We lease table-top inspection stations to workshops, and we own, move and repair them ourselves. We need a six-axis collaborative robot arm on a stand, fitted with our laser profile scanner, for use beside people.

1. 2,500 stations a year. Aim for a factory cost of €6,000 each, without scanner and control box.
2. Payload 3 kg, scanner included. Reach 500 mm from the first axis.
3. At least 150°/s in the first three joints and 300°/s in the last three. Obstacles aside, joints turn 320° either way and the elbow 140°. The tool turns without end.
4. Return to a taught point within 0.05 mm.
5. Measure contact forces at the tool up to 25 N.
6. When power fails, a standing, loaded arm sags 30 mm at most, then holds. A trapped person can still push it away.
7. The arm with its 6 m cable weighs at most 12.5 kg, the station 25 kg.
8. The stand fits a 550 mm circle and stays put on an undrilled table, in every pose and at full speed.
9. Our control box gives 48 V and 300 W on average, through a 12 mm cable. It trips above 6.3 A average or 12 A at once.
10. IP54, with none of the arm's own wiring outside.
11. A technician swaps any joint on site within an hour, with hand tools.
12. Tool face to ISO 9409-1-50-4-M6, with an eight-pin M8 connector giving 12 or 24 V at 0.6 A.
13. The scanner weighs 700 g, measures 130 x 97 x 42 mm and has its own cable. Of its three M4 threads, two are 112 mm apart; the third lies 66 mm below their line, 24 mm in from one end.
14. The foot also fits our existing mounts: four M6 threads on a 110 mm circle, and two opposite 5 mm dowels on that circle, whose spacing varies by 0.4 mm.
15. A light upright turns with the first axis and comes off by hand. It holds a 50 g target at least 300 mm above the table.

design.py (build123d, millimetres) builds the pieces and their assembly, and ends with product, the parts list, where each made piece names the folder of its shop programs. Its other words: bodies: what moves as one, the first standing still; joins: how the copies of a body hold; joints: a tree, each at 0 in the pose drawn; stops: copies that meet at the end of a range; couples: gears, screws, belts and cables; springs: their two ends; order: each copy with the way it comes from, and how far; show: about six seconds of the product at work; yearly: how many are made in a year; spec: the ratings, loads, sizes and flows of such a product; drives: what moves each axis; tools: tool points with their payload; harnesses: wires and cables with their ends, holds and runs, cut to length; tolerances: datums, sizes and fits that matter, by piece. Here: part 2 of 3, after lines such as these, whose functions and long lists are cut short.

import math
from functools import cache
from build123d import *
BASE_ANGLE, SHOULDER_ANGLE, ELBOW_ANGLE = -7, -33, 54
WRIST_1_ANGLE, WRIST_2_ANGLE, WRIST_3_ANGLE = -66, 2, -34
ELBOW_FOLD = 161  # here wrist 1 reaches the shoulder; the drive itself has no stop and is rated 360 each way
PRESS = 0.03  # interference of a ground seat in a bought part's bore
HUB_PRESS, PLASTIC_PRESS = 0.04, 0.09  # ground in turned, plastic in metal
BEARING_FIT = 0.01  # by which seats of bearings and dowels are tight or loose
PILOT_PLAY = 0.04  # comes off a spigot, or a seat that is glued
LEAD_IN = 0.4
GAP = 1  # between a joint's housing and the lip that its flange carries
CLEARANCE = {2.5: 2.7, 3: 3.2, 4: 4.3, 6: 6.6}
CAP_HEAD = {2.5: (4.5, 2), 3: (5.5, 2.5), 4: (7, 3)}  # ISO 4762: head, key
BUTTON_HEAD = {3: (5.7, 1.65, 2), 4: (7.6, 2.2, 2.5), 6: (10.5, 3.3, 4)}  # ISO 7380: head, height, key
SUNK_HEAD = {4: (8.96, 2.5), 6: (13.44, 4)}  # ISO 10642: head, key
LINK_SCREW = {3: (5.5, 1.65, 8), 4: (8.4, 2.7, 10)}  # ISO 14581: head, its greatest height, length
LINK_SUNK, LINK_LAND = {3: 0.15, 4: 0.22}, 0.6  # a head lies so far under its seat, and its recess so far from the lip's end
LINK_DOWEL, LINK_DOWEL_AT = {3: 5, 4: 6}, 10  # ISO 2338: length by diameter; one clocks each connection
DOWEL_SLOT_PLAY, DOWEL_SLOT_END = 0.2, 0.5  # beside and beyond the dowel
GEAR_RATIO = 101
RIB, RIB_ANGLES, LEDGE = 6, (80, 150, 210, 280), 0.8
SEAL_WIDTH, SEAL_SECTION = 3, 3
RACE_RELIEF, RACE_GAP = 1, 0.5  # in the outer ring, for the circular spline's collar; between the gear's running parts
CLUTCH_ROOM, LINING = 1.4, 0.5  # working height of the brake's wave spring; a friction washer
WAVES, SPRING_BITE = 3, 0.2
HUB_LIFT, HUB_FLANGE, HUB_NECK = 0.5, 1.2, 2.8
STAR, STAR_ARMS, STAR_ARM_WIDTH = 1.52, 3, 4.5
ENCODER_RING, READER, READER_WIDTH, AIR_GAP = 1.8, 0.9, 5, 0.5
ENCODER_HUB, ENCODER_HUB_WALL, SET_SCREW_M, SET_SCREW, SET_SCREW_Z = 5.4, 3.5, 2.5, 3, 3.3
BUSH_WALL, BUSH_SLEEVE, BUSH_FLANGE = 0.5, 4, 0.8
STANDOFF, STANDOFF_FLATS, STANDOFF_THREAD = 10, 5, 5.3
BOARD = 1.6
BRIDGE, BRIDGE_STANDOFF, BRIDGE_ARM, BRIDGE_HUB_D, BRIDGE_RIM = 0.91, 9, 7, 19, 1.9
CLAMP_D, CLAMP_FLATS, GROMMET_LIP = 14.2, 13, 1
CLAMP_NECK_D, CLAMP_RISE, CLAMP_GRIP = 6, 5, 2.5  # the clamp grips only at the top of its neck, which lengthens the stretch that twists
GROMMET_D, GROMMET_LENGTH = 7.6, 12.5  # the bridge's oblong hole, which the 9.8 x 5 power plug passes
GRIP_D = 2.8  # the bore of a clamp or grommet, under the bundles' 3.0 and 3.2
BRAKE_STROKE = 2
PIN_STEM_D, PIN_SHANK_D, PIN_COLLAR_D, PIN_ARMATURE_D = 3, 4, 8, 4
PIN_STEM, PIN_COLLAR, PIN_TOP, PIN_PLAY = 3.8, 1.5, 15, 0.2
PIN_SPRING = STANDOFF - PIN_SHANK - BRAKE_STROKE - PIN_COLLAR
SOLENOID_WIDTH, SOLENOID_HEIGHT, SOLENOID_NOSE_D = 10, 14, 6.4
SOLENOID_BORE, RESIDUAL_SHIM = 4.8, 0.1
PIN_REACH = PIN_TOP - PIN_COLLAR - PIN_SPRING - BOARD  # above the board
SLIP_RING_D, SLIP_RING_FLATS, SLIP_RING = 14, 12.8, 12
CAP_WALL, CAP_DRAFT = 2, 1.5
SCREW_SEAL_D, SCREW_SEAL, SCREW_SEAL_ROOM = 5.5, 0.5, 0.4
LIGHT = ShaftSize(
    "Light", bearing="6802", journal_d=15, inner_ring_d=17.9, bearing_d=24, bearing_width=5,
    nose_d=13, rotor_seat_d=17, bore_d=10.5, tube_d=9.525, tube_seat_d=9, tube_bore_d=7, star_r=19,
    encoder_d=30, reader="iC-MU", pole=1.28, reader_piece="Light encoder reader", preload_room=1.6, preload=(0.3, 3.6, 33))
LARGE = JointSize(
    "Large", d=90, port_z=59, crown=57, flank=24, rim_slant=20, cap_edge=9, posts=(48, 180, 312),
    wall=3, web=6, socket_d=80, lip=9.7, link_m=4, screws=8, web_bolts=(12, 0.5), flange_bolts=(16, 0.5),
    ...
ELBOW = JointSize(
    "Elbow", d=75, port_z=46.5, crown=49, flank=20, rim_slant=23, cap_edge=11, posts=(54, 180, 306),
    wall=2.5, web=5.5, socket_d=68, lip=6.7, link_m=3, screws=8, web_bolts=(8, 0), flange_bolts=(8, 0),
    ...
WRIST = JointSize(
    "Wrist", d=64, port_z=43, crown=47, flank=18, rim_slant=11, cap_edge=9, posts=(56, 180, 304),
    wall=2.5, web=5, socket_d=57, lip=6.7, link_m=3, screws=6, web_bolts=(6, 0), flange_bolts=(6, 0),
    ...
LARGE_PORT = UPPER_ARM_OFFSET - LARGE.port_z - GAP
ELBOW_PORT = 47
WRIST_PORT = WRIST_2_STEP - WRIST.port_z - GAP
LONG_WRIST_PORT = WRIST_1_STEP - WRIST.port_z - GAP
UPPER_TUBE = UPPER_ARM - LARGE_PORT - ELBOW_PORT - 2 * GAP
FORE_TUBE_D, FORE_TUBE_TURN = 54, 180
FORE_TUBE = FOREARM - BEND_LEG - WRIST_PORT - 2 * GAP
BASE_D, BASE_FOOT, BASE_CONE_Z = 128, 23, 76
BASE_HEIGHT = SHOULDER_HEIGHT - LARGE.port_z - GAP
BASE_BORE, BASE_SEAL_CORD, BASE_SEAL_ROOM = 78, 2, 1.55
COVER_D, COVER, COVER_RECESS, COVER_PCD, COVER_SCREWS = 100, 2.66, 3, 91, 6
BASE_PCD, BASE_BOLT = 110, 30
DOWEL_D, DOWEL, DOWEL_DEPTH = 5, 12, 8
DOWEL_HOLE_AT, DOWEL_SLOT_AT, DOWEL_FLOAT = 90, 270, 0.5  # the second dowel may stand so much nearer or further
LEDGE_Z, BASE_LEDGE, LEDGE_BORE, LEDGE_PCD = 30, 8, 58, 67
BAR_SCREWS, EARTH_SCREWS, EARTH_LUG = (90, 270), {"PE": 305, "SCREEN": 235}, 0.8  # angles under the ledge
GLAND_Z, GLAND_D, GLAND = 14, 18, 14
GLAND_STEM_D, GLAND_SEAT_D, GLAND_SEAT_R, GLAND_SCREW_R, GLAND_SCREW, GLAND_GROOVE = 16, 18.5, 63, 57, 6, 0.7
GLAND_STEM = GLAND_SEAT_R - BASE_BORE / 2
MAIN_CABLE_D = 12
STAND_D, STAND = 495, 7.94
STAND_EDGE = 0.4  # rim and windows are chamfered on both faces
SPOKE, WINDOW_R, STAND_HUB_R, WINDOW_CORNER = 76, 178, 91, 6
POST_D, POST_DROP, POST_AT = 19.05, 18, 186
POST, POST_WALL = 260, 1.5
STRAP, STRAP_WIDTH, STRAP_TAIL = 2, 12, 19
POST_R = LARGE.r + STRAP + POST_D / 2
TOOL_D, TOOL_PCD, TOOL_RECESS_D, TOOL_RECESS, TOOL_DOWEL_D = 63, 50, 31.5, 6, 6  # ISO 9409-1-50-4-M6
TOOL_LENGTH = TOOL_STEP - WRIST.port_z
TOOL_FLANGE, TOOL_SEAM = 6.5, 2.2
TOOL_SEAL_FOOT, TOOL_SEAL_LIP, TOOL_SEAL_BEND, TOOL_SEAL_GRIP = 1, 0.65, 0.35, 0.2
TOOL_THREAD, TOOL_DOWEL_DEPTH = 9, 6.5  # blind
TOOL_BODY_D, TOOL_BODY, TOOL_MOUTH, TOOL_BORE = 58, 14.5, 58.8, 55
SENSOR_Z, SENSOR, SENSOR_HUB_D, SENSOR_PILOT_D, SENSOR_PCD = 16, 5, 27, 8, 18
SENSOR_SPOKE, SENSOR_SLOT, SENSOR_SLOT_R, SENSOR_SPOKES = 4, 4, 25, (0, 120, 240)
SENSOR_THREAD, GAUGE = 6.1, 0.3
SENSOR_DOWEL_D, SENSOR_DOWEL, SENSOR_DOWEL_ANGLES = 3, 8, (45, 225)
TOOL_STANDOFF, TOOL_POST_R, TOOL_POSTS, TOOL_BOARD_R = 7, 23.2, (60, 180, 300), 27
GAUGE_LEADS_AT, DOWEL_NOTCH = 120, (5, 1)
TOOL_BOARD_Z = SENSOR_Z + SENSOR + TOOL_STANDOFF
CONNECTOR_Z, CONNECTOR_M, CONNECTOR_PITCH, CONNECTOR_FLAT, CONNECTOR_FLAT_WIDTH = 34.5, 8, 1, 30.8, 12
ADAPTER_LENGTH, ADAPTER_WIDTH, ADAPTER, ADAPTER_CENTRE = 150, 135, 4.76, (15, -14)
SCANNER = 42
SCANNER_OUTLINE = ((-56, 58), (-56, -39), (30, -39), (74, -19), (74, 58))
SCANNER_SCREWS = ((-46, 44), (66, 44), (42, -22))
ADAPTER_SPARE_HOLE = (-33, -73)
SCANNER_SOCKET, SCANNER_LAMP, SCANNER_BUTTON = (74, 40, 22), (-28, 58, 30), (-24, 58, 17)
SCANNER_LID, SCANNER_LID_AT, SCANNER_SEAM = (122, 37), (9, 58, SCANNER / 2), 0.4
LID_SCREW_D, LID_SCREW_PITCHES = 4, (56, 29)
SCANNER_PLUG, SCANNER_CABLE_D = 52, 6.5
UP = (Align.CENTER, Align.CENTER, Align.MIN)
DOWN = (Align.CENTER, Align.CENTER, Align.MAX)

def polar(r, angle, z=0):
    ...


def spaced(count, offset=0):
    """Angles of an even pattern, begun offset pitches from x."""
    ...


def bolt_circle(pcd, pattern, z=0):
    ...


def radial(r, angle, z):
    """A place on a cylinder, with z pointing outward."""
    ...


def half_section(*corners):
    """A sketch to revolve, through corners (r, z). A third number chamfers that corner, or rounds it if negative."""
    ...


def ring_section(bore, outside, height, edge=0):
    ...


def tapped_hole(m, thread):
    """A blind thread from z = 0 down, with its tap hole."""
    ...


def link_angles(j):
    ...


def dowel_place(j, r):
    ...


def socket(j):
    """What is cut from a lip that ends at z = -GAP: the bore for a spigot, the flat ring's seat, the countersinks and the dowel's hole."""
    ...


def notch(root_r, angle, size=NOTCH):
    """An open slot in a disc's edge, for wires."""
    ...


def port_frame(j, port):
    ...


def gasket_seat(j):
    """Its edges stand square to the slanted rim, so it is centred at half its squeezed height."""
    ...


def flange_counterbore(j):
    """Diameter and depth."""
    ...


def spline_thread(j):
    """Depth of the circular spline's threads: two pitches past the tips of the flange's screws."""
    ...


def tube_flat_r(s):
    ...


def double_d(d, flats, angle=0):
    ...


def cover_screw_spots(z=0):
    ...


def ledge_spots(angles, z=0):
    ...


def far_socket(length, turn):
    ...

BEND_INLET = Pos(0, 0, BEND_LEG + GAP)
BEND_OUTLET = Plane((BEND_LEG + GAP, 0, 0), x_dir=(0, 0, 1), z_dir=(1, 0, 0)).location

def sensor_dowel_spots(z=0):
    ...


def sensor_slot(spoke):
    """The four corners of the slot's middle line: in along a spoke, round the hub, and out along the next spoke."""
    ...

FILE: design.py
def make_tool_housing():
    """Its floor is the force sensor: a hub on three spokes, which give 7 uV a newton along the axis and bear 160 MPa at 10 Nm"""
    low, high, r, bore = TOOL_FLANGE + TOOL_SEAM, TOOL_LENGTH - GAP, TOOL_D / 2, TOOL_BORE / 2
    mouth, pilot, floor = TOOL_MOUTH / 2, SENSOR_PILOT_D / 2, SENSOR_Z + SENSOR
    with BuildPart() as part:
        revolve(half_section(
            (mouth, low, 0.3), (r, low, 0.3), (r, high), (bore, high), (bore, floor), (pilot, floor), (pilot, SENSOR_Z, LEAD_IN), (mouth, SENSOR_Z)))
        with Locations((0, 0, TOOL_LENGTH)):
            add(socket(WRIST), mode=Mode.SUBTRACT)
        with BuildSketch(Plane.XY.offset(SENSOR_Z)):
            for spoke in SENSOR_SPOKES:
                first, start, end, last = sensor_slot(spoke)
                with BuildLine(mode=Mode.PRIVATE):
                    middle = RadiusArc(start, end, -start.length)
                SlotArc(middle, SENSOR_SLOT)
                for rim, hub in ((first, start), (last, end)):
                    SlotCenterPoint((rim + hub) / 2, rim, SENSOR_SLOT)
        extrude(amount=SENSOR, dir=(0, 0, 1), mode=Mode.SUBTRACT)
        with PolarLocations(SENSOR_PCD / 2, 4):
            Hole(CLEARANCE[4] / 2)
        with Locations(*sensor_dowel_spots()):
            Hole(SENSOR_DOWEL_D / 2 + BEARING_FIT)
        with Locations(*[polar(TOOL_POST_R, angle) for angle in TOOL_POSTS]):
            Hole(3 / 2)
        with Locations(radial(CONNECTOR_FLAT, 0, CONNECTOR_Z)):
            Box(CONNECTOR_FLAT_WIDTH, TOOL_D, 2, align=UP, mode=Mode.SUBTRACT)
            Cylinder(CONNECTOR_M / 2, 6, align=DOWN, mode=Mode.SUBTRACT)
    return part.part


def make_tool_flange():
    """Its face is ISO 9409-1-50-4-M6. All its holes are blind, and only its hub touches the housing."""
    recess, hub, pilot = TOOL_RECESS_D / 2, SENSOR_HUB_D / 2, (SENSOR_PILOT_D - PILOT_PLAY) / 2
    with BuildPart() as part:
        revolve(half_section(
            (0, TOOL_RECESS), (recess, TOOL_RECESS), (recess, 0, LEAD_IN), (TOOL_D / 2, 0, LEAD_IN), (TOOL_D / 2, TOOL_FLANGE, LEAD_IN),
            (TOOL_BODY_D / 2, TOOL_FLANGE), (TOOL_BODY_D / 2, TOOL_BODY, LEAD_IN), (hub, TOOL_BODY),
            (hub, SENSOR_Z, LEAD_IN), (pilot, SENSOR_Z), (pilot, SENSOR_Z + 3, LEAD_IN), (0, SENSOR_Z + 3)))
        with PolarLocations(TOOL_PCD / 2, 4, 45):
            add(tapped_hole(6, TOOL_THREAD), rotation=(180, 0, 0), mode=Mode.SUBTRACT)
        with Locations((TOOL_PCD / 2, 0)):
            Cylinder(TOOL_DOWEL_D / 2, TOOL_DOWEL_DEPTH, align=UP, mode=Mode.SUBTRACT)
        with Locations((0, 0, SENSOR_Z)), PolarLocations(SENSOR_PCD / 2, 4):
            add(tapped_hole(4, SENSOR_THREAD), mode=Mode.SUBTRACT)
        with Locations(*sensor_dowel_spots(SENSOR_Z)):
            Cylinder(SENSOR_DOWEL_D / 2 - BEARING_FIT, SENSOR_DOWEL / 2 + 1, align=DOWN, mode=Mode.SUBTRACT)
    return part.part


def tool_seal_corners():
    """Its half section from the bore's lower edge to the lip's tip: round the outside, and up the inside."""
    bore, root, tip = TOOL_BODY_D / 2 - TOOL_SEAL_GRIP, TOOL_BODY_D / 2 + 0.2, TOOL_D / 2 - 0.6
    top = TOOL_SEAM + TOOL_SEAL_BEND
    return ([(bore, 0), (root + TOOL_SEAL_LIP, 0), (root + TOOL_SEAL_LIP, TOOL_SEAL_FOOT), (tip, top)],
            [(bore, TOOL_SEAL_FOOT), (root, TOOL_SEAL_FOOT), (tip - TOOL_SEAL_LIP, top)])


def make_tool_seal():
    """Soft silicone, stretched on the flange. Only its thin lip, drawn free, touches the housing: with about 1.5 N, so the sensor keeps its zero."""
    outside, inside = tool_seal_corners()
    with BuildPart() as part:
        revolve(half_section(*outside, *reversed(inside)))
    return part.part


def make_tool_board():
    """One notch passes the socket's dowel, the other the gauges' leads."""
    with BuildPart() as part:
        Cylinder(TOOL_BOARD_R, BOARD, align=UP)
        extrude(notch(WRIST.dowel_floor_r - DOWEL_SLOT_END, LINK_DOWEL_AT, DOWEL_NOTCH), amount=BOARD, mode=Mode.SUBTRACT)
        extrude(notch(SENSOR_HUB_D / 2 - 3, GAUGE_LEADS_AT), amount=BOARD, mode=Mode.SUBTRACT)
        with Locations(*[polar(TOOL_POST_R, angle) for angle in TOOL_POSTS]):
            Hole(CLEARANCE[3] / 2)
    return part.part


# ================================================================ stand, post and adapter plate
def stand_outline():
    with BuildSketch() as window:
        Circle(WINDOW_R)
        with Locations((SPOKE / 2, SPOKE / 2)):
            Rectangle(WINDOW_R, WINDOW_R, align=Align.MIN, mode=Mode.INTERSECT)
        Circle(STAND_HUB_R, mode=Mode.SUBTRACT)
        fillet(window.vertices(), WINDOW_CORNER)
    with BuildSketch() as plate:
        Circle(STAND_D / 2)
        for angle in spaced(4):
            add(window.sketch, rotation=angle, mode=Mode.SUBTRACT)
    return plate.sketch


def make_stand_plate():
    with BuildPart() as part:
        extrude(stand_outline(), amount=STAND)
        chamfer(part.faces().filter_by(Axis.Z).edges(), STAND_EDGE)
        with PolarLocations(BASE_PCD / 2, 4, 45):
            Hole(6 / 2)
        with PolarLocations(BASE_PCD / 2, 2, DOWEL_HOLE_AT):
            Hole(DOWEL_D / 2 - BEARING_FIT)
    return part.part


def make_post():
    return plain_ring(POST_D - 2 * POST_WALL, POST_D, POST)


def adapter_outline():
    with BuildSketch() as plate, Locations(ADAPTER_CENTRE):
        RectangleRounded(ADAPTER_LENGTH, ADAPTER_WIDTH, 1.5)
    return plate.sketch


def make_adapter_plate():
    with BuildPart() as part:
        extrude(adapter_outline(), amount=ADAPTER)
        with Locations((0, 0, ADAPTER)), PolarLocations(TOOL_PCD / 2, 4, 45):  # ISO 9409-1-50-4-M6
            CounterSinkHole(CLEARANCE[6] / 2, SUNK_HEAD[6][0] / 2, counter_sink_angle=90)
        with Locations((TOOL_PCD / 2, 0)):
            Hole(TOOL_DOWEL_D / 2 - BEARING_FIT)
        with Locations(*[Pos(*spot) * Rot(180, 0, 0) for spot in (*SCANNER_SCREWS, ADAPTER_SPARE_HOLE)]):
            CounterSinkHole(CLEARANCE[4] / 2, SUNK_HEAD[4][0] / 2, counter_sink_angle=90)
    return part.part


# ================================================================ bought parts
def plain_ring(bore, outside, height, edge=0):
    with BuildPart() as part:
        revolve(ring_section(bore, outside, height, edge))
    return part.part


def make_flexspline(j):
    """Hat-shaped; its teeth aren't drawn"""
    r, brim_z, hub = j.flex_d / 2, j.web_z - j.brim, j.spline_d / 2 + 0.5
    with BuildPart() as part:
        revolve(half_section(
            (r - 0.5, 0.5), (r, 0.5), (r, brim_z), (j.gear_d / 2, brim_z), (j.gear_d / 2, j.web_z, 0.3),
            (hub, j.web_z), (hub, brim_z + 0.5), (r - 0.5, brim_z + 0.5)))
        with Locations(*bolt_circle(j.gear_pcd, j.web_bolts)):
            Hole(CLEARANCE[j.gear_m] / 2)
    return part.part


def make_circular_spline(j):
    """In one piece with the output bearing's inner ring, so that the flange's screws end blind in its collar, well short of the race.

    The crossed rollers are drawn on it as one ring of square section"""
    teeth, bore, collar, race = j.flex_d / 2 + 0.1, j.flex_d / 2 + RACE_GAP, j.spline_d / 2, j.race_d / 2
    shoulder, top = j.outer_ring_z + RACE_RELIEF - RACE_GAP, j.outer_ring_z + j.ring - RACE_GAP
    with BuildPart() as part:
        revolve(half_section(
            (teeth, 0, 0.3), (collar, 0, 0.3), (collar, shoulder, 0.3), (race, shoulder), (race, j.race_z - j.roller), (race + j.roller, j.race_z),
            (race, j.race_z + j.roller), (race, top), (bore, top), (bore, j.spline), (teeth, j.spline)))
        with Locations(*bolt_circle(j.spline_pcd, j.flange_bolts)):
            add(tapped_hole(j.gear_m, spline_thread(j)), rotation=(180, 0, 0), mode=Mode.SUBTRACT)
    return part.part


def make_wave_generator(j):
    """The oval cam with its thin ball bearing, drawn round"""
    bore, r, top = j.shaft.nose_d / 2, j.flex_d / 2 - 0.6, j.spline
    with BuildPart() as part:
        revolve(half_section(
            (bore, 0.5), (r - 3, 0.5), (r - 3, 1.5), (r - 1, 1.5), (r - 1, 0.5), (r, 0.5), (r, top), (r - 1, top), (r - 1, top - 1),
            (r - 3, top - 1), (r - 3, top), (bore + 2.5, top), (bore + 2.5, top + 3), (bore, top + 3, 0.2)))
    return part.part


def make_output_bearing_outer(j):
    race, relief = j.race_d / 2 + 0.06, j.spline_d / 2 + RACE_GAP
    low, high = j.outer_ring_z, j.outer_ring_z + j.ring
    with BuildPart() as part:
        revolve(half_section(
            (relief, low), (j.gear_d / 2, low, 0.3), (j.gear_d / 2, high, 0.3), (race, high), (race, j.race_z + j.roller),
            (race + j.roller, j.race_z), (race, j.race_z - j.roller), (race, low + RACE_RELIEF), (relief, low + RACE_RELIEF)))
        with Locations(*bolt_circle(j.gear_pcd, j.web_bolts)):
            Hole(CLEARANCE[j.gear_m] / 2)
    return part.part


def make_stator(j):
    inner, outer = j.rotor_d / 2 + 1.2, j.stator_d / 2 - 2
    with BuildPart() as part:
        revolve(ring_section(j.rotor_d + 1, j.stator_d, j.stack))
        with BuildSketch(Plane.XY.offset(-j.winding)), PolarLocations((inner + outer) / 2, j.slots):
            Rectangle(outer - inner, math.tau * inner / j.slots - 0.6)
        extrude(amount=j.stack + 2 * j.winding)
    return part.part


def make_rotor(j):
    """A steel yoke with its magnets."""
    with BuildPart() as part:
        revolve(ring_section(j.shaft.rotor_seat_d, j.rotor_d, j.stack, 0.3))
        with PolarLocations(j.rotor_d / 2, j.slots - 2):
            Box(3, 0.8, j.stack, align=UP, mode=Mode.SUBTRACT)
    return part.part


def make_bearing_inner(s):
    with BuildPart() as part:
        revolve(ring_section(s.journal_d, s.inner_ring_d, s.bearing_width, 0.2))
        with Locations((0, 0, s.bearing_width / 2)):
            Torus(s.race_r, s.ball_r + 0.04, mode=Mode.SUBTRACT)
    return part.part


def make_bearing_outer(s):
    """With its shields, and its balls as one ring"""
    with BuildPart() as part:
        revolve(ring_section(s.inner_ring_d + 0.1, s.bearing_d, s.bearing_width, 0.3))
        with Locations((0, 0, s.bearing_width / 2)):
            Torus(s.race_r, s.ball_r)
    return part.part


def make_shaft_seal(d):
    r, outer = d / 2, d / 2 + SEAL_SECTION + PRESS
    with BuildPart() as part:
        revolve(half_section(
            (r + 0.6, 0), (outer, 0, 0.3), (outer, SEAL_WIDTH), (outer - 1, SEAL_WIDTH), (outer - 1, 1), (r + 1.2, 1),
            (r + 0.8, SEAL_WIDTH), (r, SEAL_WIDTH), (r, SEAL_WIDTH - 0.8)))
    return part.part


def make_friction_washer(s):
    return plain_ring(s.neck_d + 0.2, s.bearing_d, LINING)


def make_wave_spring(s, height, spring):
    """Drawn a little over its working height"""
    strip = spring[0]
    rise = height + 2 * SPRING_BITE - strip
    with BuildLine() as rims:
        for d in (s.neck_d + 0.4, s.bearing_d - 0.6):
            Spline(*[polar(d / 2, angle, rise * math.cos(math.radians(WAVES * angle / 2)) ** 2 - SPRING_BITE) for angle in spaced(8 * WAVES)], periodic=True)
    with BuildPart() as part:
        add(Solid.extrude(Face.make_surface_from_curves(*rims.edges()), (0, 0, strip)))
    return part.part


def make_motor_encoder_ring(s):
    return plain_ring(s.ring_seat_d, s.encoder_d, ENCODER_RING, 0.15)


def make_output_encoder_ring(s):
    bore, hub, r = s.tube_seat_d / 2, s.tube_seat_d / 2 + ENCODER_HUB_WALL, s.encoder_d / 2
    with BuildPart() as part:
        revolve(half_section((bore, 0), (r, 0), (r, ENCODER_RING, 0.3), (hub, ENCODER_RING), (hub, ENCODER_HUB, -0.5), (bore, ENCODER_HUB)))
        with Locations(radial(0, 90, SET_SCREW_Z)):
            Cylinder(SET_SCREW_M / 2, r, align=UP, mode=Mode.SUBTRACT)
    return part.part


def make_cable_bush(s):
    outer = (s.tube_bore_d - PILOT_PLAY) / 2
    bore, flange = outer - BUSH_WALL, s.tube_seat_d / 2 - 0.15
    with BuildPart() as part:
        revolve(half_section((bore, -BUSH_SLEEVE), (outer, -BUSH_SLEEVE, 0.2), (outer, 0), (flange, 0), (flange, BUSH_FLANGE, -0.4), (bore, BUSH_FLANGE, -0.8)))
    return part.part


def make_wire_clamp():
    """A slit rubber sleeve that is laid round the wires; the sheet's hole shuts it. The slit isn't drawn"""
    hole, bore, neck, brim, top = CLAMP_D / 2, GRIP_D / 2, CLAMP_NECK_D / 2, BRIDGE + GROMMET_LIP, CLAMP_RISE + CLAMP_GRIP
    with BuildPart() as part:
        revolve(half_section((0, -GROMMET_LIP), (hole - 0.2, -GROMMET_LIP), (hole + 0.5, 0), (0, 0)))
        extrude(double_d(CLAMP_D, CLAMP_FLATS), amount=BRIDGE)
        revolve(half_section((0, BRIDGE), (hole + GROMMET_LIP, BRIDGE), (hole + GROMMET_LIP, brim, -0.5), (neck + 2, brim), (neck, top, -0.5), (0, top)))
        revolve(half_section((0, -GROMMET_LIP), (neck, -GROMMET_LIP), (bore, CLAMP_RISE), (bore, top), (0, top)), mode=Mode.SUBTRACT)
    return part.part


def make_wire_grommet():
    """Slit like the clamp, and snapped in once the plugs are through the hole; the slit isn't drawn"""
    with BuildPart() as part:
        for z, height, lip in ((-GROMMET_LIP, GROMMET_LIP, 0.5), (0, BRIDGE, 0), (BRIDGE, GROMMET_LIP, GROMMET_LIP)):
            with BuildSketch(Plane.XY.offset(z)):
                SlotOverall(GROMMET_LENGTH + 2 * lip, GROMMET_D + 2 * lip, rotation=90)
            extrude(amount=height)
        chamfer(part.edges().group_by(Axis.Z)[0], 0.7)
        fillet(part.edges().group_by(Axis.Z)[-1], 0.5)
        Hole(GRIP_D / 2)
    return part.part


def make_encoder_reader():
    with BuildPart() as part:
        Box(READER_WIDTH, READER_WIDTH, READER, align=UP)
    return part.part


def make_solenoid():
    """Only the short land in its nose guides the pin, which can so lean between it and the end shield."""
    with BuildPart() as part:
        Box(SOLENOID_WIDTH, SOLENOID_WIDTH, SOLENOID_HEIGHT, align=UP)
        with Locations((0, 0, 1)):
            Box(SOLENOID_WIDTH, SOLENOID_WIDTH - 1.6, SOLENOID_HEIGHT - 2, align=UP, mode=Mode.SUBTRACT)
            Cylinder(SOLENOID_WIDTH / 2 - 0.5, SOLENOID_HEIGHT - 2, align=UP)
        with Locations((0, 0, -BOARD)):
            Cylinder(SOLENOID_NOSE_D / 2, BOARD, align=UP)
            Cylinder((PIN_ARMATURE_D + PIN_PLAY) / 2, BOARD, align=UP, mode=Mode.SUBTRACT)
        Cylinder(SOLENOID_BORE / 2, PIN_REACH + RESIDUAL_SHIM, align=UP, mode=Mode.SUBTRACT)
    return part.part


def make_residual_shim():
    """Brass on the solenoid's pole, so that no remanence keeps the pin up."""
    with BuildPart() as part:
        Cylinder(SOLENOID_BORE / 2, RESIDUAL_SHIM, align=UP)
    return part.part


def make_slip_ring_rotor():
    """The crush ribs on its stub are drawn as one round"""
    stub, top = (LIGHT.tube_bore_d + PLASTIC_PRESS) / 2, SLIP_RING - 1.5
    with BuildPart() as part:
        revolve(half_section((0, -5), (stub, -5, 0.3), (stub, 0), (stub + 1, 0), (stub + 1, 2), (stub + 2, 2), (stub + 2, top), (0, top)))
    return part.part


def make_slip_ring_stator():
    """Its two flats float in the wire bridge's middle hole."""
    neck, top = LIGHT.tube_bore_d / 2 + 1.05, SLIP_RING - 1.45
    with BuildPart() as part:
        extrude(Pos(0, 0, 1) * double_d(SLIP_RING_D, SLIP_RING_FLATS), amount=SLIP_RING - 1)
        revolve(half_section((0, 0), (neck, 0), (neck, 1.95), (neck + 1, 1.95), (neck + 1, top), (0, top)), mode=Mode.SUBTRACT)
    return part.part


def make_gauge_foil():
    """One carrier with a thermistor, and two full bridges at the ends of each spoke: for bending along the axis and across it."""
    r, reach = SENSOR_HUB_D / 2, SENSOR_SLOT_R + 1
    with BuildPart() as part:
        with BuildSketch():
            Circle(r + 2.5)
            with PolarLocations(reach / 2, len(SENSOR_SPOKES), SENSOR_SPOKES[0]):
                Rectangle(reach, SENSOR_SPOKE - 0.2)
            Circle(r - 0.5, mode=Mode.SUBTRACT)
        extrude(amount=GAUGE)
    return part.part


def make_tool_connector():
    """M8, eight pins, male: IEC 61076-2-104."""
    r = CONNECTOR_M / 2
    with BuildPart() as part:
        revolve(half_section((0, -5), (r, -5), (r, 0), (r + 1.5, 0), (r + 1.5, 2), (r, 2), (r, 8, 0.4), (r - 1, 8), (r - 1, 3), (0, 3)))
        with Locations((0, 0, 3), *[polar(2, angle, 3) for angle in spaced(7)]):
            Cylinder(0.3, 4, align=UP)
    return part.part


def make_o_ring(bore, cord):
    with BuildPart() as part:
        Torus((bore + cord) / 2, cord / 2)
    return part.part


def make_cap_screw_seal():
    return plain_ring(3, SCREW_SEAL_D, SCREW_SEAL)


def make_cable_gland():
    """Moulded on the cable and pushed in without turning: two ribs seal it, and a set screw stands in its groove."""
    bore, stem, groove_z = MAIN_CABLE_D / 2, GLAND_STEM_D / 2 - 0.05, GLAND_SCREW_R - GLAND_SEAT_R
    floor = GLAND_STEM_D / 2 - GLAND_GROOVE
    ribs = [corner for z in (-19, -14) for corner in ((stem, z - 1.5), (stem + 0.3, z), (stem, z + 0.5))]
    with BuildPart() as part:
        revolve(half_section(
            (bore, -GLAND_STEM), (stem, -GLAND_STEM, 0.8), *ribs, (stem, groove_z - 2.1), (floor, groove_z - 2.1), (floor, groove_z + 2.1),
            (stem, groove_z + 2.1), (stem, 0), (GLAND_D / 2, 0), (GLAND_D / 2, 5), (bore + 1, GLAND), (bore, GLAND)))
    return part.part


def make_post_strap():
    """Wound once round the housing and then round the post, with its buckle and its loose tail."""
    with BuildSketch() as taut:
        lean = math.degrees(math.acos((LARGE.r - POST_D / 2) / POST_R))
        outer, inner = [[polar(LARGE.r + t, -lean), polar(POST_D / 2 + t, -lean) + (POST_R, 0), polar(POST_D / 2 + t, lean) + (POST_R, 0),
                         polar(LARGE.r + t, lean)] for t in (STRAP - 0.1, 0.1)]
        Polygon(*outer, align=None)
        Polygon(*inner, align=None, mode=Mode.SUBTRACT)
        for x, r, mode in ((0, LARGE.r + STRAP, Mode.ADD), (POST_R, POST_D / 2 + STRAP, Mode.ADD), (0, LARGE.r, Mode.SUBTRACT), (POST_R, POST_D / 2, Mode.SUBTRACT)):
            with Locations((x, 0)):
                Circle(r, mode=mode)
    with BuildPart() as part:
        extrude(taut.sketch, amount=STRAP_WIDTH)
        with Locations(Pos(POST_R, 0) * radial(POST_D / 2 + 0.5, -35, STRAP_WIDTH - 3)):
            Box(6, 6, 9, align=UP)
        with Locations(radial(LARGE.r + 0.5, 140, STRAP_WIDTH - 1.5)):
            Box(3, STRAP, STRAP_TAIL, align=UP)
    return part.part


def make_post_plug():
    """Closes the post's upper end"""
    stub = POST_D / 2 - POST_WALL + 0.04
    with BuildPart() as part:
        revolve(half_section((0, 0), (stub - 1.5, 0), (stub - 1.5, -10), (stub, -10, 0.6), (stub, 0), (POST_D / 2, 0), (POST_D / 2, 3, -1.5), (0, 3)))
    return part.part


def make_scanner():
    with BuildPart() as part:
        with BuildSketch():
            Polygon(*SCANNER_OUTLINE, align=None)
        extrude(amount=SCANNER)
        chamfer(part.edges(), 1.5)
        with Locations(*SCANNER_SCREWS):
            Cylinder(4 / 2, 9, align=UP, mode=Mode.SUBTRACT)
        with Locations(Pos(*SCANNER_SOCKET) * Rot(0, 90, 0)):
            Cylinder(6, 10, align=UP)
        with Locations(Pos(*SCANNER_LAMP) * Rot(-90, 0, 0)):
            Cylinder(5, 2, align=DOWN, mode=Mode.SUBTRACT)
        with Locations(Pos(*SCANNER_BUTTON) * Rot(-90, 0, 0)):
            Cylinder(3, 1, align=UP)
        with BuildSketch(Plane(SCANNER_LID_AT, x_dir=(1, 0, 0), z_dir=(0, 1, 0))):  # the lid's seam and its six flush screws
            lid = RectangleRounded(*SCANNER_LID, 2)
            offset(lid, -SCANNER_SEAM, mode=Mode.SUBTRACT)
            with GridLocations(*LID_SCREW_PITCHES, 3, 2):
                Circle(LID_SCREW_D / 2 + SCANNER_SEAM)
                Circle(LID_SCREW_D / 2, mode=Mode.SUBTRACT)
                RegularPolygon(0.75, 6, major_radius=False)
        extrude(amount=-2 * SCANNER_SEAM, mode=Mode.SUBTRACT)
        for a, b in (SCANNER_OUTLINE[1:3], SCANNER_OUTLINE[2:4]):  # windows of laser and camera
            along = Vector(b) - Vector(a)
            with Locations(Plane(Vector(a) + along / 2 + (0, 0, SCANNER / 2), x_dir=along, z_dir=(0, 0, 1))):
                Box(along.length * 0.6, 2, SCANNER - 14, mode=Mode.SUBTRACT)
    return part.part


def make_scanner_lamp():
    with BuildPart() as part:
        revolve(half_section((0, -2), (5, -2), (5, 1.2, -1), (0, 1.2)))
    return part.part


def make_scanner_plug():
    with BuildPart() as part:
        revolve(half_section((6, 1), (9, 1, 1), (9, 15, 1), (7, 15), (7, 18), (8.5, 18), (8.5, 34), (5.5, 40), (4.5, SCANNER_PLUG), (0, SCANNER_PLUG), (0, 10), (6, 10)))
    return part.part


def screw(m, length, head, key, key_depth):
    """head: the corners of its half section, from the shank to the top face."""
    top = head[-1][1]
    with BuildPart() as part:
        revolve(half_section((0, -length), (m / 2, -length, 0.1 * m), *head, (0, top)))
        with BuildSketch(Plane.XY.offset(top)):
            RegularPolygon(key / 2, 6, major_radius=False)
        extrude(amount=-key_depth, mode=Mode.SUBTRACT)
    return part.part


def make_cap_screw(m, length):
    d, key = CAP_HEAD[m]
    return screw(m, length, [(m / 2, 0), (d / 2, 0), (d / 2, m, 0.1 * m)], key, 0.55 * m)


def make_button_screw(m, length):
    d, height, key = BUTTON_HEAD[m]
    return screw(m, length, [(m / 2, 0), (d / 2, 0), (d / 2, 0.15 * height), (0.4 * d, 0.65 * height), (0.23 * d, height)], key, 0.6 * height)

def make_sunk_screw(m, length):
    d, key = SUNK_HEAD[m]
    return screw(m, length, [(m / 2, (m - d) / 2), (d / 2, 0)], key, 0.44 * m)


def make_link_screw(m):
    """Its hexalobular socket is drawn as a hexagon"""
    d, height, length = LINK_SCREW[m]
    return screw(m, length, [(m / 2, -height), (d / 2, (d - m) / 2 - height), (d / 2, 0)], m - 0.7, 0.3 * m)


def make_set_screw(m, length, key):
    return screw(m, length, [(m / 2, 0)], key, 0.4 * length)


def make_standoff(length, stud):
    with BuildPart() as part:
        with BuildSketch():
            RegularPolygon(STANDOFF_FLATS / 2, 6, major_radius=False)
        extrude(amount=length)
        Cylinder(3 / 2, stud, align=DOWN)
        with Locations((0, 0, length)):
            Cylinder(3 / 2, STANDOFF_THREAD, align=DOWN, mode=Mode.SUBTRACT)
    return part.part


def make_dowel(d, length):
    with BuildPart() as part:
        revolve(half_section((0, 0), (d / 2, 0, 0.5), (d / 2, length, 0.5), (0, length)))
    return part.part


# ================================================================ where everything stands
LINKS = ("stand", "turret", "upper arm", "forearm", "wrist link 1", "wrist link 2", "tool end")
FLIP = Rot(180, 0, 0)
SNAP_TRAVEL = 20


def mate(frame, angle):
    """A frame turned about its own axis."""
    return frame * Rot(0, 0, angle)


# A joint has two frames on one axis: its housing's, and that of the socket in which its flange sits.
STAND_FRAME = Rot(0, 0, -BASE_ANGLE)
BASE_FRAME = STAND_FRAME * Pos(0, 0, STAND)
BASE_SOCKET = BASE_FRAME * Pos(0, 0, BASE_HEIGHT + GAP)
BASE_HOUSING = mate(BASE_SOCKET, BASE_ANGLE)
SHOULDER_SOCKET = BASE_HOUSING * port_frame(LARGE, LARGE_PORT)
SHOULDER_HOUSING = mate(SHOULDER_SOCKET, 90 + SHOULDER_ANGLE)
UPPER_TUBE_START = SHOULDER_HOUSING * port_frame(LARGE, LARGE_PORT)
UPPER_TUBE_END = UPPER_TUBE_START * Pos(0, 0, UPPER_TUBE) * FLIP
ELBOW_HOUSING = UPPER_TUBE_END * port_frame(ELBOW, ELBOW_PORT).inverse()
ELBOW_SOCKET = mate(ELBOW_HOUSING, 180 + ELBOW_ANGLE)
BEND_FRAME = ELBOW_SOCKET * BEND_INLET.inverse()
FORE_TUBE_START = BEND_FRAME * BEND_OUTLET
FORE_TUBE_END = FORE_TUBE_START * far_socket(FORE_TUBE, FORE_TUBE_TURN)
WRIST_1_HOUSING = FORE_TUBE_END * port_frame(WRIST, WRIST_PORT).inverse()
WRIST_1_SOCKET = mate(WRIST_1_HOUSING, -90 - WRIST_1_ANGLE)
WRIST_2_HOUSING = WRIST_1_SOCKET * port_frame(WRIST, LONG_WRIST_PORT).inverse()
WRIST_2_SOCKET = mate(WRIST_2_HOUSING, -WRIST_2_ANGLE)
WRIST_3_HOUSING = WRIST_2_SOCKET * port_frame(WRIST, WRIST_PORT).inverse()
WRIST_3_SOCKET = mate(WRIST_3_HOUSING, -WRIST_3_ANGLE)
TOOL_FRAME = WRIST_3_SOCKET * Pos(0, 0, -TOOL_LENGTH)
ADAPTER_FRAME = TOOL_FRAME * FLIP
SCANNER_FRAME = ADAPTER_FRAME * Pos(0, 0, ADAPTER)

places = {}
bodies = {link: [] for link in LINKS}
joins, joints, couples, drives, stops, springs, order = [], [], [], [], [], [], []


def point(frame, spot=(0, 0, 0)):
    return [round(v, 4) for v in (frame * Pos(Vector(spot))).position]


def way(frame, direction=(0, 0, 1)):
    return [round(v, 7) for v in (frame * Pos(Vector(direction))).position - frame.position]


def put(piece, place, body):
    """Enters one more copy of a piece, and gives its name."""
    places.setdefault(piece, []).append(place)
    name = f"{piece}-{len(places[piece])}"
    bodies.setdefault(body, []).append(name)
    return name


def step(names, frame, direction=(0, 0, 1), travel=130):
    return {"put": [names] if isinstance(names, str) else list(names), "from": way(frame, direction), "travel": travel}


def press_dowel(j, frame, lip, body):
    """A socket's dowel goes in on the bench, and stays."""
    floor = frame * dowel_place(j, j.dowel_floor_r)
    dowel = put(f"Link dowel {j.link_m}", floor, body)
    joins.append([dowel, lip, "press"])
    return step(dowel, floor, travel=14)


def connect(j, frame, body):
    """The radial screws of a socket, and the flat ring that covers them."""
    seats = [frame * radial(j.seat_r - LINK_SUNK[j.link_m], angle, j.link_screw_z) for angle in link_angles(j)]
    screws = [step(put(f"Link screw M{j.link_m}", seat, body), seat, travel=14) for seat in seats]
    # The ring is endless: it waits stretched over the housing, and is slid onto the screws
    return [*screws, {"put": [put(f"{j.name} flat ring", frame * Pos(0, 0, -j.flange), body)], "in_place": "opened"}]


class Joint:
    """One drive, built on the bench as a group. Its housing belongs to the link case, its flange to the link output.

    The gear's and the flange's screws are class 12.9. They, the shield's screws, the set screw and the link screws are set with thread locker."""

    def __init__(self, name, j, housing_piece, port, frame, socket_frame, case, output, board_piece=None):
        self.name, self.size, self.frame, self.socket, self.case, self.output = name, j, frame, socket_frame, case, output
        self.rotor_body, self.star_body, self.pin_body, self.steps = f"{name} rotor", f"{name} brake star", f"{name} brake pin", []
        self.housing = put(housing_piece, frame, case)
        self.steps += [{"put": [self.housing]}, press_dowel(j, frame * port_frame(j, port), self.housing, case)]
        self.fit_motor()
        self.fit_clutch()
        self.fit_gear()
        self.fit_brake()
        self.fit_board(board_piece or f"{j.name} drive board")
        self.fit_bridge()
        order.append({"group": name, "steps": self.steps})

    def at(self, z, r=0, angle=0):
        return self.frame * Rot(0, 0, angle) * Pos(r, 0, z)

    def from_cap(self, *names):
        return step(names, self.frame)

    def from_output(self, *names):
        return step(names, self.frame, (0, 0, -1))

    def fit_motor(self):
        """Both bearings are pressed on by their inner rings. Their outer rings slide in, the front one with retaining compound."""
        j, s = self.size, self.size.shaft
        seal = put(f"{s.name} web seal", self.at(j.web_z + SEAL_WIDTH) * FLIP, self.case)
        self.stator = put(f"{j.name} stator", self.at(j.stack_z, 0, j.leads_at), self.case)
        self.shaft = put(f"{j.name} motor shaft", self.frame, self.rotor_body)
        self.rotor = put(f"{j.name} rotor", self.at(j.stack_z), self.rotor_body)
        front, rear = [(put(f"{s.name} bearing inner", self.at(z), self.rotor_body), put(f"{s.name} bearing outer", self.at(z), self.case))
                       for z in (j.front_bearing_z, j.rear_bearing_z)]
        preload = put(f"{s.name} preload wave spring", self.at(j.preload_z), self.case)
        self.shield = put(f"{j.name} end shield", self.at(j.deck_z), self.case)
        screws = [put("Shield screw", self.at(j.shield_z, j.post_r, angle), self.case) for angle in RIB_ANGLES]
        joins.append([seal, self.housing, "press"])
        joins.extend([name, self.housing, "glue"] for name in (self.stator, front[1]))
        joins.extend([name, self.shaft, "press"] for name in (self.rotor, front[0], rear[0]))
        order.append({"group": f"{self.name} shaft", "steps": [
            {"put": [self.shaft]}, self.from_cap(self.rotor), self.from_output(*front), self.from_cap(*rear)]})
        self.steps += [self.from_output(seal), self.from_cap(self.stator), self.from_cap(f"@{self.name} shaft"),
                       self.from_cap(preload), self.from_cap(self.shield), self.from_cap(*screws)]

    def fit_clutch(self):
        """Hub and collar are pressed on while the shaft's bare nose stands on an anvil, so no force passes the balls.

        The star slips between washers of friction 0.2, at 72, 32 and 13.5 Nm on a large, elbow and wrist joint."""
        j, s = self.size, self.size.shaft
        hub = put(f"{s.name} brake hub", self.at(j.shield_z + HUB_LIFT), self.rotor_body)
        lower, upper = [put(f"{s.name} friction washer", self.at(z), self.rotor_body) for z in (j.clutch_z, j.star_z + STAR)]
        self.star = put(f"{s.name} brake star", self.at(j.star_z, 0, j.pin_at), self.star_body)
        spring = put(f"{j.name} clutch wave spring", self.at(j.star_z + STAR + LINING), self.rotor_body)
        self.keeper = put(f"{s.name} brake collar", self.at(j.clutch_z + HUB_NECK), self.rotor_body)
        self.clutch = upper
        joins.extend([name, self.shaft, "press"] for name in (hub, self.keeper))
        self.steps += [self.from_cap(name) for name in (hub, lower, self.star, upper, spring, self.keeper)]

    def fit_gear(self):
        """The wave generator is pressed on while the shaft's rear end stands on the anvil."""
        j, s = self.size, self.size.shaft
        self.flexspline = put(f"{j.name} flexspline", self.frame, self.case)
        self.generator = put(f"{j.name} wave generator", self.frame, self.rotor_body)
        self.spline = put(f"{j.name} circular spline", self.socket, self.output)
        unit = [self.flexspline, self.generator, self.spline, put(f"{j.name} output bearing outer", self.frame, self.case)]
        fixed = [put(f"{j.name} gear screw", self.frame * Pos(spot) * FLIP, self.case) for spot in bolt_circle(j.gear_pcd, j.web_bolts, j.outer_ring_z)]
        slider = put(f"{j.name} sliding ring", self.frame, self.case)
        self.flange = put(f"{j.name} output flange", self.socket, self.output)
        self.tube = put(f"{j.name} cable tube", self.at(0, 0, j.set_screw_at - 90), self.output)
        seal = put(f"{s.name} nose seal", self.socket * Pos(0, 0, -SEAL_WIDTH), self.output)
        head_z = flange_counterbore(j)[1] - j.flange
        turning = [put(f"{j.name} flange screw", self.socket * Pos(spot) * FLIP, self.output) for spot in bolt_circle(j.spline_pcd, j.flange_bolts, head_z)]
        joins.extend([[self.generator, self.shaft, "press"], [slider, self.housing, "press"], [self.tube, self.flange, "press"], [seal, self.flange, "press"]])
        order.append({"group": f"{self.name} flange", "steps": [{"put": [self.flange]}, self.from_cap(self.tube), self.from_cap(seal)]})
        self.steps += [self.from_output(*unit), self.from_output(*fixed), self.from_output(slider),
                       self.from_output(f"@{self.name} flange"), self.from_output(*turning)]

    def fit_brake(self):
        """Drawn released. Without current the spring drops the pin's collar into the star's way.

        Its 1 N moves the pin 1.3 mm within the 2.5 ms between two arms at a wrist's top speed.
        Lifting the pin against 0.85 N takes 0.31 A; with the coil at 120 C and the supply down to 43 V, the pull-in pulse drives 1.0 A."""
        j, s = self.size, self.size.shaft
        ring = put(f"{s.name} motor encoder ring", self.at(j.motor_ring_z), self.rotor_body)
        collar = self.at(j.star_z + BRAKE_STROKE, s.pin_r, j.pin_at)
        self.pin = put("Brake pin", collar, self.pin_body)
        spring = put("Brake spring", collar * Pos(0, 0, PIN_COLLAR), self.case)
        joins.append([ring, self.keeper, "glue"])
        springs.append({"copy": spring, "from": [self.case, point(collar, (0, 0, PIN_COLLAR + PIN_SPRING))],
                        "to": [self.pin_body, point(collar, (0, 0, PIN_COLLAR))]})
        self.steps += [self.from_cap(name) for name in (ring, self.pin, spring)]

    def fit_board(self, piece):
        j, s = self.size, self.size.shaft
        top = j.board_z + BOARD
        standoffs = [put("Board standoff", self.at(j.shield_z, j.post_r, angle), self.case) for angle in j.posts]
        self.board = put(piece, self.at(j.board_z), self.case)
        self.solenoid = put("Brake solenoid", self.at(top, s.pin_r, j.pin_at), self.case)
        self.shim = put("Residual shim", self.at(top + PIN_REACH, s.pin_r, j.pin_at), self.case)
        upper, lower = [put(s.reader_piece, place, self.case) for place in (self.at(top, s.reader_r), self.at(j.board_z, s.reader_r) * FLIP)]
        self.posts = [put("Bridge standoff", self.at(top, j.post_r, angle), self.case) for angle in j.posts]
        guide = put(f"{s.name} guide bush", self.at(top), self.case)
        ring_frame = self.at(j.output_ring_z, 0, j.set_screw_at - 90)
        ring = put(f"{s.name} output encoder ring", ring_frame, self.output)
        screw_frame = ring_frame * radial(tube_flat_r(s) + SET_SCREW, 90, SET_SCREW_Z)
        joins.extend([name, self.board, "solder"] for name in (self.solenoid, upper, lower))
        order.append({"group": f"{self.name} board", "steps": [
            {"put": [self.board]}, self.from_cap(self.solenoid, self.shim), self.from_cap(upper), self.from_output(lower)]})
        self.steps += [self.from_cap(*standoffs), self.from_cap(f"@{self.name} board"), self.from_cap(guide), self.from_cap(*self.posts),
                       self.from_cap(ring), step(put("Encoder set screw", screw_frame, self.output), screw_frame, travel=6)]

    def fit_bridge(self):
        j = self.size
        self.bridge = put(f"{j.name} wire bridge", self.at(j.bridge_z), self.case)
        posts = [put(f"{j.name} cap post", self.at(j.bridge_z + BRIDGE, j.post_r, angle), self.case) for angle in j.posts]
        self.grommet_frame, self.clamp_frame = self.at(j.bridge_z, j.grommet_r), self.at(j.bridge_z, 0, j.clamp_at)
        self.grommet = put("Wire grommet", self.grommet_frame, self.case)
        joins.append([self.grommet, self.bridge, "snap"])
        self.steps += [self.from_cap(self.bridge), self.from_cap(*posts)]

    def fit_wire_way(self):
        """The clamp stands still over the turning tube, and keeps the wires off its mouth; a smooth bush guards the other.

        The joint's wires are drawn in between the two, and clamped untwisted with the joint at the controller's zero."""
        mouth = self.at(-self.size.flange) * FLIP
        self.bush = put(f"{self.size.shaft.name} cable bush", mouth, self.output)
        self.clamp = put("Wire clamp", self.clamp_frame, self.case)
        joins.extend([[self.bush, self.tube, "glue"], [self.clamp, self.bridge, "snap"]])
        self.steps += [step(self.bush, mouth, travel=30), step(self.clamp, self.frame, travel=SNAP_TRAVEL)]

    def drive(self, travel, torque, peak, speed):
        """The axis, its rotor and its brake. An axis points from the base's side of the joint to the tool's."""
        j = self.size
        sense = 1 if LINKS.index(self.case) > LINKS.index(self.output) else -1
        on, moves = (self.output, self.case)[::sense]
        driven = self.flexspline if sense > 0 else self.spline
        line = {"at": point(self.frame), "axis": way(self.frame, (0, 0, sense))}
        brake = f"{self.name} brake"
        joints.extend([
            {"name": self.name, "type": "hinge", "on": on, "moves": moves, **line, **({"range": travel} if travel else {})},
            {"name": self.rotor_body, "type": "hinge", "on": self.case, "moves": self.rotor_body, **line},
            {"name": f"{self.name} slip clutch", "type": "hinge", "on": self.rotor_body, "moves": self.star_body, **line, "holds_by": [self.clutch, self.star]},
            {"name": brake, "type": "slide", "on": self.case, "moves": self.pin_body, "at": point(self.at(j.board_z, j.shaft.pin_r, j.pin_at)),
             "axis": way(self.frame, (0, 0, -1)), "range": [0, BRAKE_STROKE], "holds_by": [self.solenoid, self.pin]}])
        stops.extend([{"joint": brake, "at": 0, "between": [self.pin, self.shim]}, {"joint": brake, "at": BRAKE_STROKE, "between": [self.pin, self.shield]}])
        couples.append({"follows": self.rotor_body, "drive": self.name, "ratio": -sense * GEAR_RATIO, "between": [self.generator, driven], "unit": True})
        drives.append({"joint": self.name, "by": [self.stator, self.rotor], "rated": torque, "peak": peak, "speed": speed, "brake": True})

    def close(self):
        j = self.size
        foam = put(f"{j.name} gasket", self.frame * gasket_seat(j), self.case)
        seats = [self.at(j.post_z + CAP_WALL, j.post_r, angle) for angle in j.posts]
        joins.append([foam, self.housing, "glue"])
        order.extend([
            step(self.grommet, self.frame, travel=SNAP_TRAVEL),
            self.from_cap(foam) | {"travel": 50},
            self.from_cap(put(f"{j.name} cap", self.frame, self.case)) | {"travel": 50},
            self.from_cap(*[put("Cap screw seal", seat, self.case) for seat in seats]) | {"travel": 20},
            self.from_cap(*[put("Cap screw", seat * Pos(0, 0, SCREW_SEAL_ROOM), self.case) for seat in seats]) | {"travel": 20}])


def two_turns(angle):
    """360 degrees each way from the controller's zero."""
    return [-360 - angle, 360 - angle]


def build_foot():
    """The base takes its joint before it is closed: the joint's tail drops through the wire bar, and is clamped and plugged in from below."""
    cover = BASE_FRAME * Pos(0, 0, COVER_RECESS - COVER)
    foot, gland = put("Base", BASE_FRAME, "stand"), put("Cable gland", GLAND_FRAME, "stand")
    lock = BASE_FRAME * Pos(-GLAND_SCREW_R, 0, GLAND_Z - GLAND_STEM_D / 2 + GLAND_GROOVE - GLAND_SCREW) * FLIP

    def from_below(piece, *places_in_base):
        return step([put(piece, place, "stand") for place in places_in_base], BASE_FRAME, INWARD)

    order.append({"group": "foot", "steps": [
        {"put": [foot]}, press_dowel(LARGE, BASE_SOCKET, foot, "stand"), from_below("Base wire bar", BAR_FRAME),
        from_below("Cap screw", *[BAR_FRAME * Pos(spot) * FLIP for spot in ledge_spots(BAR_SCREWS)]),
        step(gland, GLAND_FRAME, travel=35), from_below("Gland set screw", lock),
        from_below("Earth screw", *[BASE_FRAME * Pos(spot) * FLIP for spot in ledge_spots(EARTH_SCREWS.values(), LEDGE_Z - EARTH_LUG)]),
        step("@base", BASE_SOCKET, travel=25), *connect(LARGE, BASE_SOCKET, "stand"), step(bar_clamp, BAR_CLAMP_FRAME, travel=40),
        from_below("Base seal", cover * Pos(0, 0, COVER + BASE_SEAL_ROOM / 2)), from_below("Base cover", cover),
        from_below("Link screw M3", *[cover * Pos(spot) * FLIP for spot in cover_screw_spots()])]})
    joins.extend([[bar_clamp, "Base wire bar-1", "snap"], [gland, foot, "press"]])


def build_stand():
    """The plate lies loose and bears 55 Nm of tipping: enough for any pose and for scanning, but at full speed it must be clamped down.

    A key reaches the two bolts under the base joint's port; for a straight driver the joint is turned aside."""
    plate = put("Stand plate", STAND_FRAME, "stand")
    dowels = [put("Base dowel", BASE_FRAME * Pos(polar(BASE_PCD / 2, angle, -DOWEL / 2)), "stand") for angle in (DOWEL_HOLE_AT, DOWEL_SLOT_AT)]
    bolts = [put("Base bolt", BASE_FRAME * Pos(polar(BASE_PCD / 2, angle, BASE_FOOT)), "stand") for angle in spaced(4, 0.5)]
    joins.extend([dowel, plate, "press"] for dowel in dowels)
    order.extend([{"put": [plate]}, step(dowels, BASE_FRAME), step("@foot", BASE_FRAME)])
    for bolt, angle in zip(bolts, spaced(4, 0.5)):
        order.append({"put": [bolt], "path": [way(BASE_FRAME, (0, 0, BASE_BOLT + 5)), way(BASE_FRAME, polar(BASE_D / 2, angle))]})


def sealed_tube(piece, body, *ends):
    """An arm tube with an O-ring on each spigot; ends are (size, frame)."""
    tube = put(piece, ends[0][1], body)
    seals = [step(put(f"{j.name} tube seal", frame * Pos(0, 0, -GAP / 2), body), frame, INWARD, 20) for j, frame in ends]
    order.append({"group": piece.lower(), "steps": [{"put": [tube]}, *seals]})
    return f"@{piece.lower()}"


def build_tool_end():
    body, floor = "tool end", SENSOR_Z + SENSOR

    def fit(piece, *spots):
        return step([put(piece, TOOL_FRAME * Pos(Vector(spot)), body) for spot in spots], TOOL_FRAME, travel=60)

    order.append({"group": "sensor body", "steps": [fit("Tool housing", (0, 0, 0)), press_dowel(WRIST, WRIST_3_SOCKET, "Tool housing-1", body)]})
    order.append({"group": body, "steps": [
        fit("Tool flange", (0, 0, 0)), fit("Sensor dowel", *sensor_dowel_spots(SENSOR_Z - SENSOR_DOWEL / 2)),
        fit("Tool seal", (0, 0, TOOL_FLANGE)), step("@sensor body", TOOL_FRAME, travel=60),
        fit("Gauge foil", (0, 0, floor)), fit("Sensor screw", *[polar(SENSOR_PCD / 2, angle, floor) for angle in spaced(4)]),
        fit("Tool standoff", *[polar(TOOL_POST_R, angle, floor) for angle in TOOL_POSTS]), fit("Tool board", (0, 0, TOOL_BOARD_Z)),
        fit("Cap screw", *[polar(TOOL_POST_R, angle, TOOL_BOARD_Z + BOARD) for angle in TOOL_POSTS]),
        step(put("Tool connector", CONNECTOR_FRAME, body), CONNECTOR_FRAME, travel=20)]})
    joins.extend([["Gauge foil-1", "Tool housing-1", "glue"], ["Sensor dowel-1", "Tool flange-1", "press"], ["Sensor dowel-2", "Tool flange-1", "press"]])


def build_scanner():
    body, plug = "tool end", SCANNER_FRAME * Pos(*SCANNER_SOCKET) * Rot(0, 90, 0)
    bolts = [put("Adapter screw", SCANNER_FRAME * Pos(polar(TOOL_PCD / 2, angle)), body) for angle in spaced(4, 0.5)]
    screws = [put("Scanner screw", ADAPTER_FRAME * Pos(*spot) * FLIP, body) for spot in SCANNER_SCREWS]
    scanner = [put("Scanner", SCANNER_FRAME, body), put("Scanner lamp", SCANNER_FRAME * Pos(*SCANNER_LAMP) * Rot(-90, 0, 0), body)]
    order.extend([
        step(put("Adapter plate", ADAPTER_FRAME, body), ADAPTER_FRAME), step(put("Tool dowel", SCANNER_FRAME * Pos(TOOL_PCD / 2, 0) * FLIP, body), ADAPTER_FRAME),
        step(bolts, ADAPTER_FRAME), step(scanner, ADAPTER_FRAME), step(screws, TOOL_FRAME, travel=20), step(put("Scanner plug", plug, body), plug, travel=30)])
    joins.extend([["Tool dowel-1", "Adapter plate-1", "press"], [*reversed(scanner), "press"]])


def build_post():
    frame = mate(BASE_HOUSING, POST_AT)
    order.extend([{"put": [put("Post strap", frame * Pos(0, 0, 0.5), "turret")], "in_place": "wound"},
                  step(put("Post", frame * Pos(POST_R, 0, -POST_DROP), "turret"), frame, travel=160),
                  step(put("Post plug", frame * Pos(POST_R, 0, POST - POST_DROP), "turret"), frame, travel=20)])
    # The strap is buckled once the post is in it
    joins.extend([["Post strap-1", base.housing, "tie"], ["Post strap-1", "Post-1", "tie"], ["Post plug-1", "Post-1", "press"]])


GLAND_FRAME = BASE_FRAME * radial(GLAND_SEAT_R, 180, GLAND_Z)
BAR_FRAME = BASE_FRAME * Pos(0, 0, LEDGE_Z - BRIDGE)
BAR_CLAMP_FRAME = BAR_FRAME * Pos(0, 0, BRIDGE) * FLIP
CONNECTOR_FRAME = TOOL_FRAME * radial(CONNECTOR_FLAT, 0, CONNECTOR_Z)
INWARD = (0, 0, -1)

bar_clamp = put("Wire clamp", BAR_CLAMP_FRAME, "stand")
base = Joint("base", LARGE, "Large housing", LARGE_PORT, BASE_HOUSING, BASE_SOCKET, "turret", "stand")
shoulder = Joint("shoulder", LARGE, "Large housing", LARGE_PORT, SHOULDER_HOUSING, SHOULDER_SOCKET, "upper arm", "turret")
elbow = Joint("elbow", ELBOW, "Elbow housing", ELBOW_PORT, ELBOW_HOUSING, ELBOW_SOCKET, "upper arm", "forearm")
wrist_1 = Joint("wrist 1", WRIST, "Wrist housing", WRIST_PORT, WRIST_1_HOUSING, WRIST_1_SOCKET, "forearm", "wrist link 1")
wrist_2 = Joint("wrist 2", WRIST, "Long wrist housing", LONG_WRIST_PORT, WRIST_2_HOUSING, WRIST_2_SOCKET, "wrist link 1", "wrist link 2")
wrist_3 = Joint("wrist 3", WRIST, "Wrist housing", WRIST_PORT, WRIST_3_HOUSING, WRIST_3_SOCKET, "wrist link 2", "tool end", "Last drive board")
ARM = (base, shoulder, elbow, wrist_1, wrist_2, wrist_3)
for joint in ARM[:-1]:  # the last tube turns with its wires
    joint.fit_wire_way()
SLIP_RING_FRAME = wrist_3.at(WRIST.tube_z, 0, WRIST.clamp_at)
wrist_3.steps.append(wrist_3.from_cap(put("Slip ring rotor", SLIP_RING_FRAME, "tool end"), put("Slip ring stator", SLIP_RING_FRAME, "wrist link 2")))
joins.append(["Slip ring rotor-1", wrist_3.tube, "press"])
build_tool_end()
order.append({"group": "bend", "steps": [{"put": [put("Elbow bend", BEND_FRAME, "forearm")]},
                                         *[press_dowel(j, frame, "Elbow bend-1", "forearm") for j, frame in ((ELBOW, ELBOW_SOCKET), (WRIST, FORE_TUBE_START))]]})
build_foot()
build_stand()

# Torque at the joint: the motor's, times 101, at 70% efficiency; the board's current limit sets the peak.
# The gears of sizes 20, 17 and 14 bear 64, 39 and 14 Nm on average, and 107, 54 and 36 Nm as a repeated peak.
base.drive(two_turns(BASE_ANGLE), 56, 82, 180)
shoulder.drive(two_turns(SHOULDER_ANGLE), 56, 82, 180)
elbow.drive([ELBOW_ANGLE - ELBOW_FOLD, ELBOW_ANGLE + ELBOW_FOLD], 28, 36, 180)
wrist_1.drive(two_turns(WRIST_1_ANGLE), 12, 15, 360)
wrist_2.drive(two_turns(WRIST_2_ANGLE), 12, 15, 360)
wrist_3.drive(None, 12, 15, 360)

# The other nine screwed connections from the base out: what comes, the socket, its link, and the side that it comes from
for comes, size, socket_frame, link, side in (
        ("@shoulder", LARGE, SHOULDER_SOCKET, "turret", 1),
        (sealed_tube("Upper arm tube", "upper arm", (LARGE, UPPER_TUBE_START), (ELBOW, UPPER_TUBE_END)), LARGE, UPPER_TUBE_START, "upper arm", 1),
        ("@elbow", ELBOW, UPPER_TUBE_END, "upper arm", -1),
        ("@bend", ELBOW, ELBOW_SOCKET, "forearm", -1),
        (sealed_tube("Forearm tube", "forearm", (WRIST, FORE_TUBE_START), (WRIST, FORE_TUBE_END)), WRIST, FORE_TUBE_START, "forearm", 1),
        ("@wrist 1", WRIST, FORE_TUBE_END, "forearm", -1),
        ("@wrist 2", WRIST, WRIST_1_SOCKET, "wrist link 1", -1),
        ("@wrist 3", WRIST, WRIST_2_SOCKET, "wrist link 2", -1),
        ("@tool end", WRIST, WRIST_3_SOCKET, "tool end", -1)):
    order.extend([step(comes, socket_frame, (0, 0, side), 25), *connect(size, socket_frame, link)])

for joint in ARM:
    joint.close()
build_scanner()
build_post()

# ================================================================ wiring
# Supply: 48 V from the control box, 6.3 A at most on average, through the main cable and a plug pair in the base to the base
#   joint's board, and from board to board through every hollow shaft and side port. The control box takes up the braking energy;
#   its stop button halts the motors and cuts the supply, and all six brakes fall in.
# The bus has no fuse: the control box's electronic breaker trips over 6.3 A on average, and at once over 12 A. Every link bears
#   that: each pole is four wires with a 3 A contact each, AWG26 up to wrist 1 (10.6 A in the bundle) and AWG28 beyond (7 A).
#   Each board has a surge diode, and the last a 0.75 A fuse for the slip ring and the tool board, which takes 0.35 A.
# Each drive board makes 12 V for the gate drivers of motor and brake, 5 V for its two encoder readers and 3.3 V for its processor
#   and monitor. Solenoid and readers are soldered to the board; the motor hangs on plug J5 of its three-phase bridge. The solenoids
#   are pulled in from 48 V one after another (1.6 A for 20 ms), and then held by pulses of 8%; a slow fuse guards each coil.
#   The monitor, or a supply under 39 V, turns the 12 V off: the motor is then without torque, and the brake falls in.
#   Each phase has a shunt with an amplifier of its own, which spans 16 A each way in the large joints and 8 A in the others.
# Data: one RS-485 pair beside the power wires. A slip ring takes both across the endless last axis.
# Twist: through a joint all ten wires lie loose, in the steel tube that screens them; elsewhere the data pair is twisted. Counted on
#   the axis alone, from the clamp to the flange's face, a full turn is 3350 degrees a metre in the shoulder (AWG26 bears 3950)
#   and 4090 in the wrists (AWG28 bears 4400).
# Earth: the main cable's earth core and its screen each have a screw under the base's ledge, on faces that are left bare.
# The tool board makes 12 or 24 V (0.6 A, off until it is asked for) for the tool connector on J2, and 3.3 V for the strain gauges on J3.
# The scanner has a cable of its own, with 24 V from outside.
BUS_NETS = ("+48V", "GND", "BUS_A", "BUS_B")
FUSED_NET = "+48V_F"
BUS_COLOURS = ("red", "black", "white", "black")
TOOL_NETS = ("AI2", "AI3", "DI1", "DI0", "+24V", "DO1", "DO0", "GND")
GAUGE_NETS = ("+3V3", *[f"G{bridge}{side}" for bridge in range(1, 7) for side in "PN"], "TEMP", "GND")
EIGHT_COLOURS = ("white", "brown", "green", "yellow", "grey", "pink", "blue", "red")
PHASE_COLOURS = ("yellow", "green", "blue")
POLE_WIRES = 4
ARM_WIRE, WRIST_WIRE, TAIL_WIRE = "AWG26 PTFE flex", "AWG28 PTFE flex", "AWG18 PTFE flex"
DATA_WIRE, SLIP_RING_WIRE = "AWG28 PTFE flex", "AWG26 PTFE flex"
SUPPLY_AMPS, SUPPLY_PEAK, WRIST_AMPS, TOOL_AMPS, TOOL_FUSE, DATA_AMPS = 6.3, 12, (4.8, 2.6), 0.5, 0.75, 0.06
INLET, OUTLET = {"keyed": "label IN"}, {"keyed": "label OUT"}
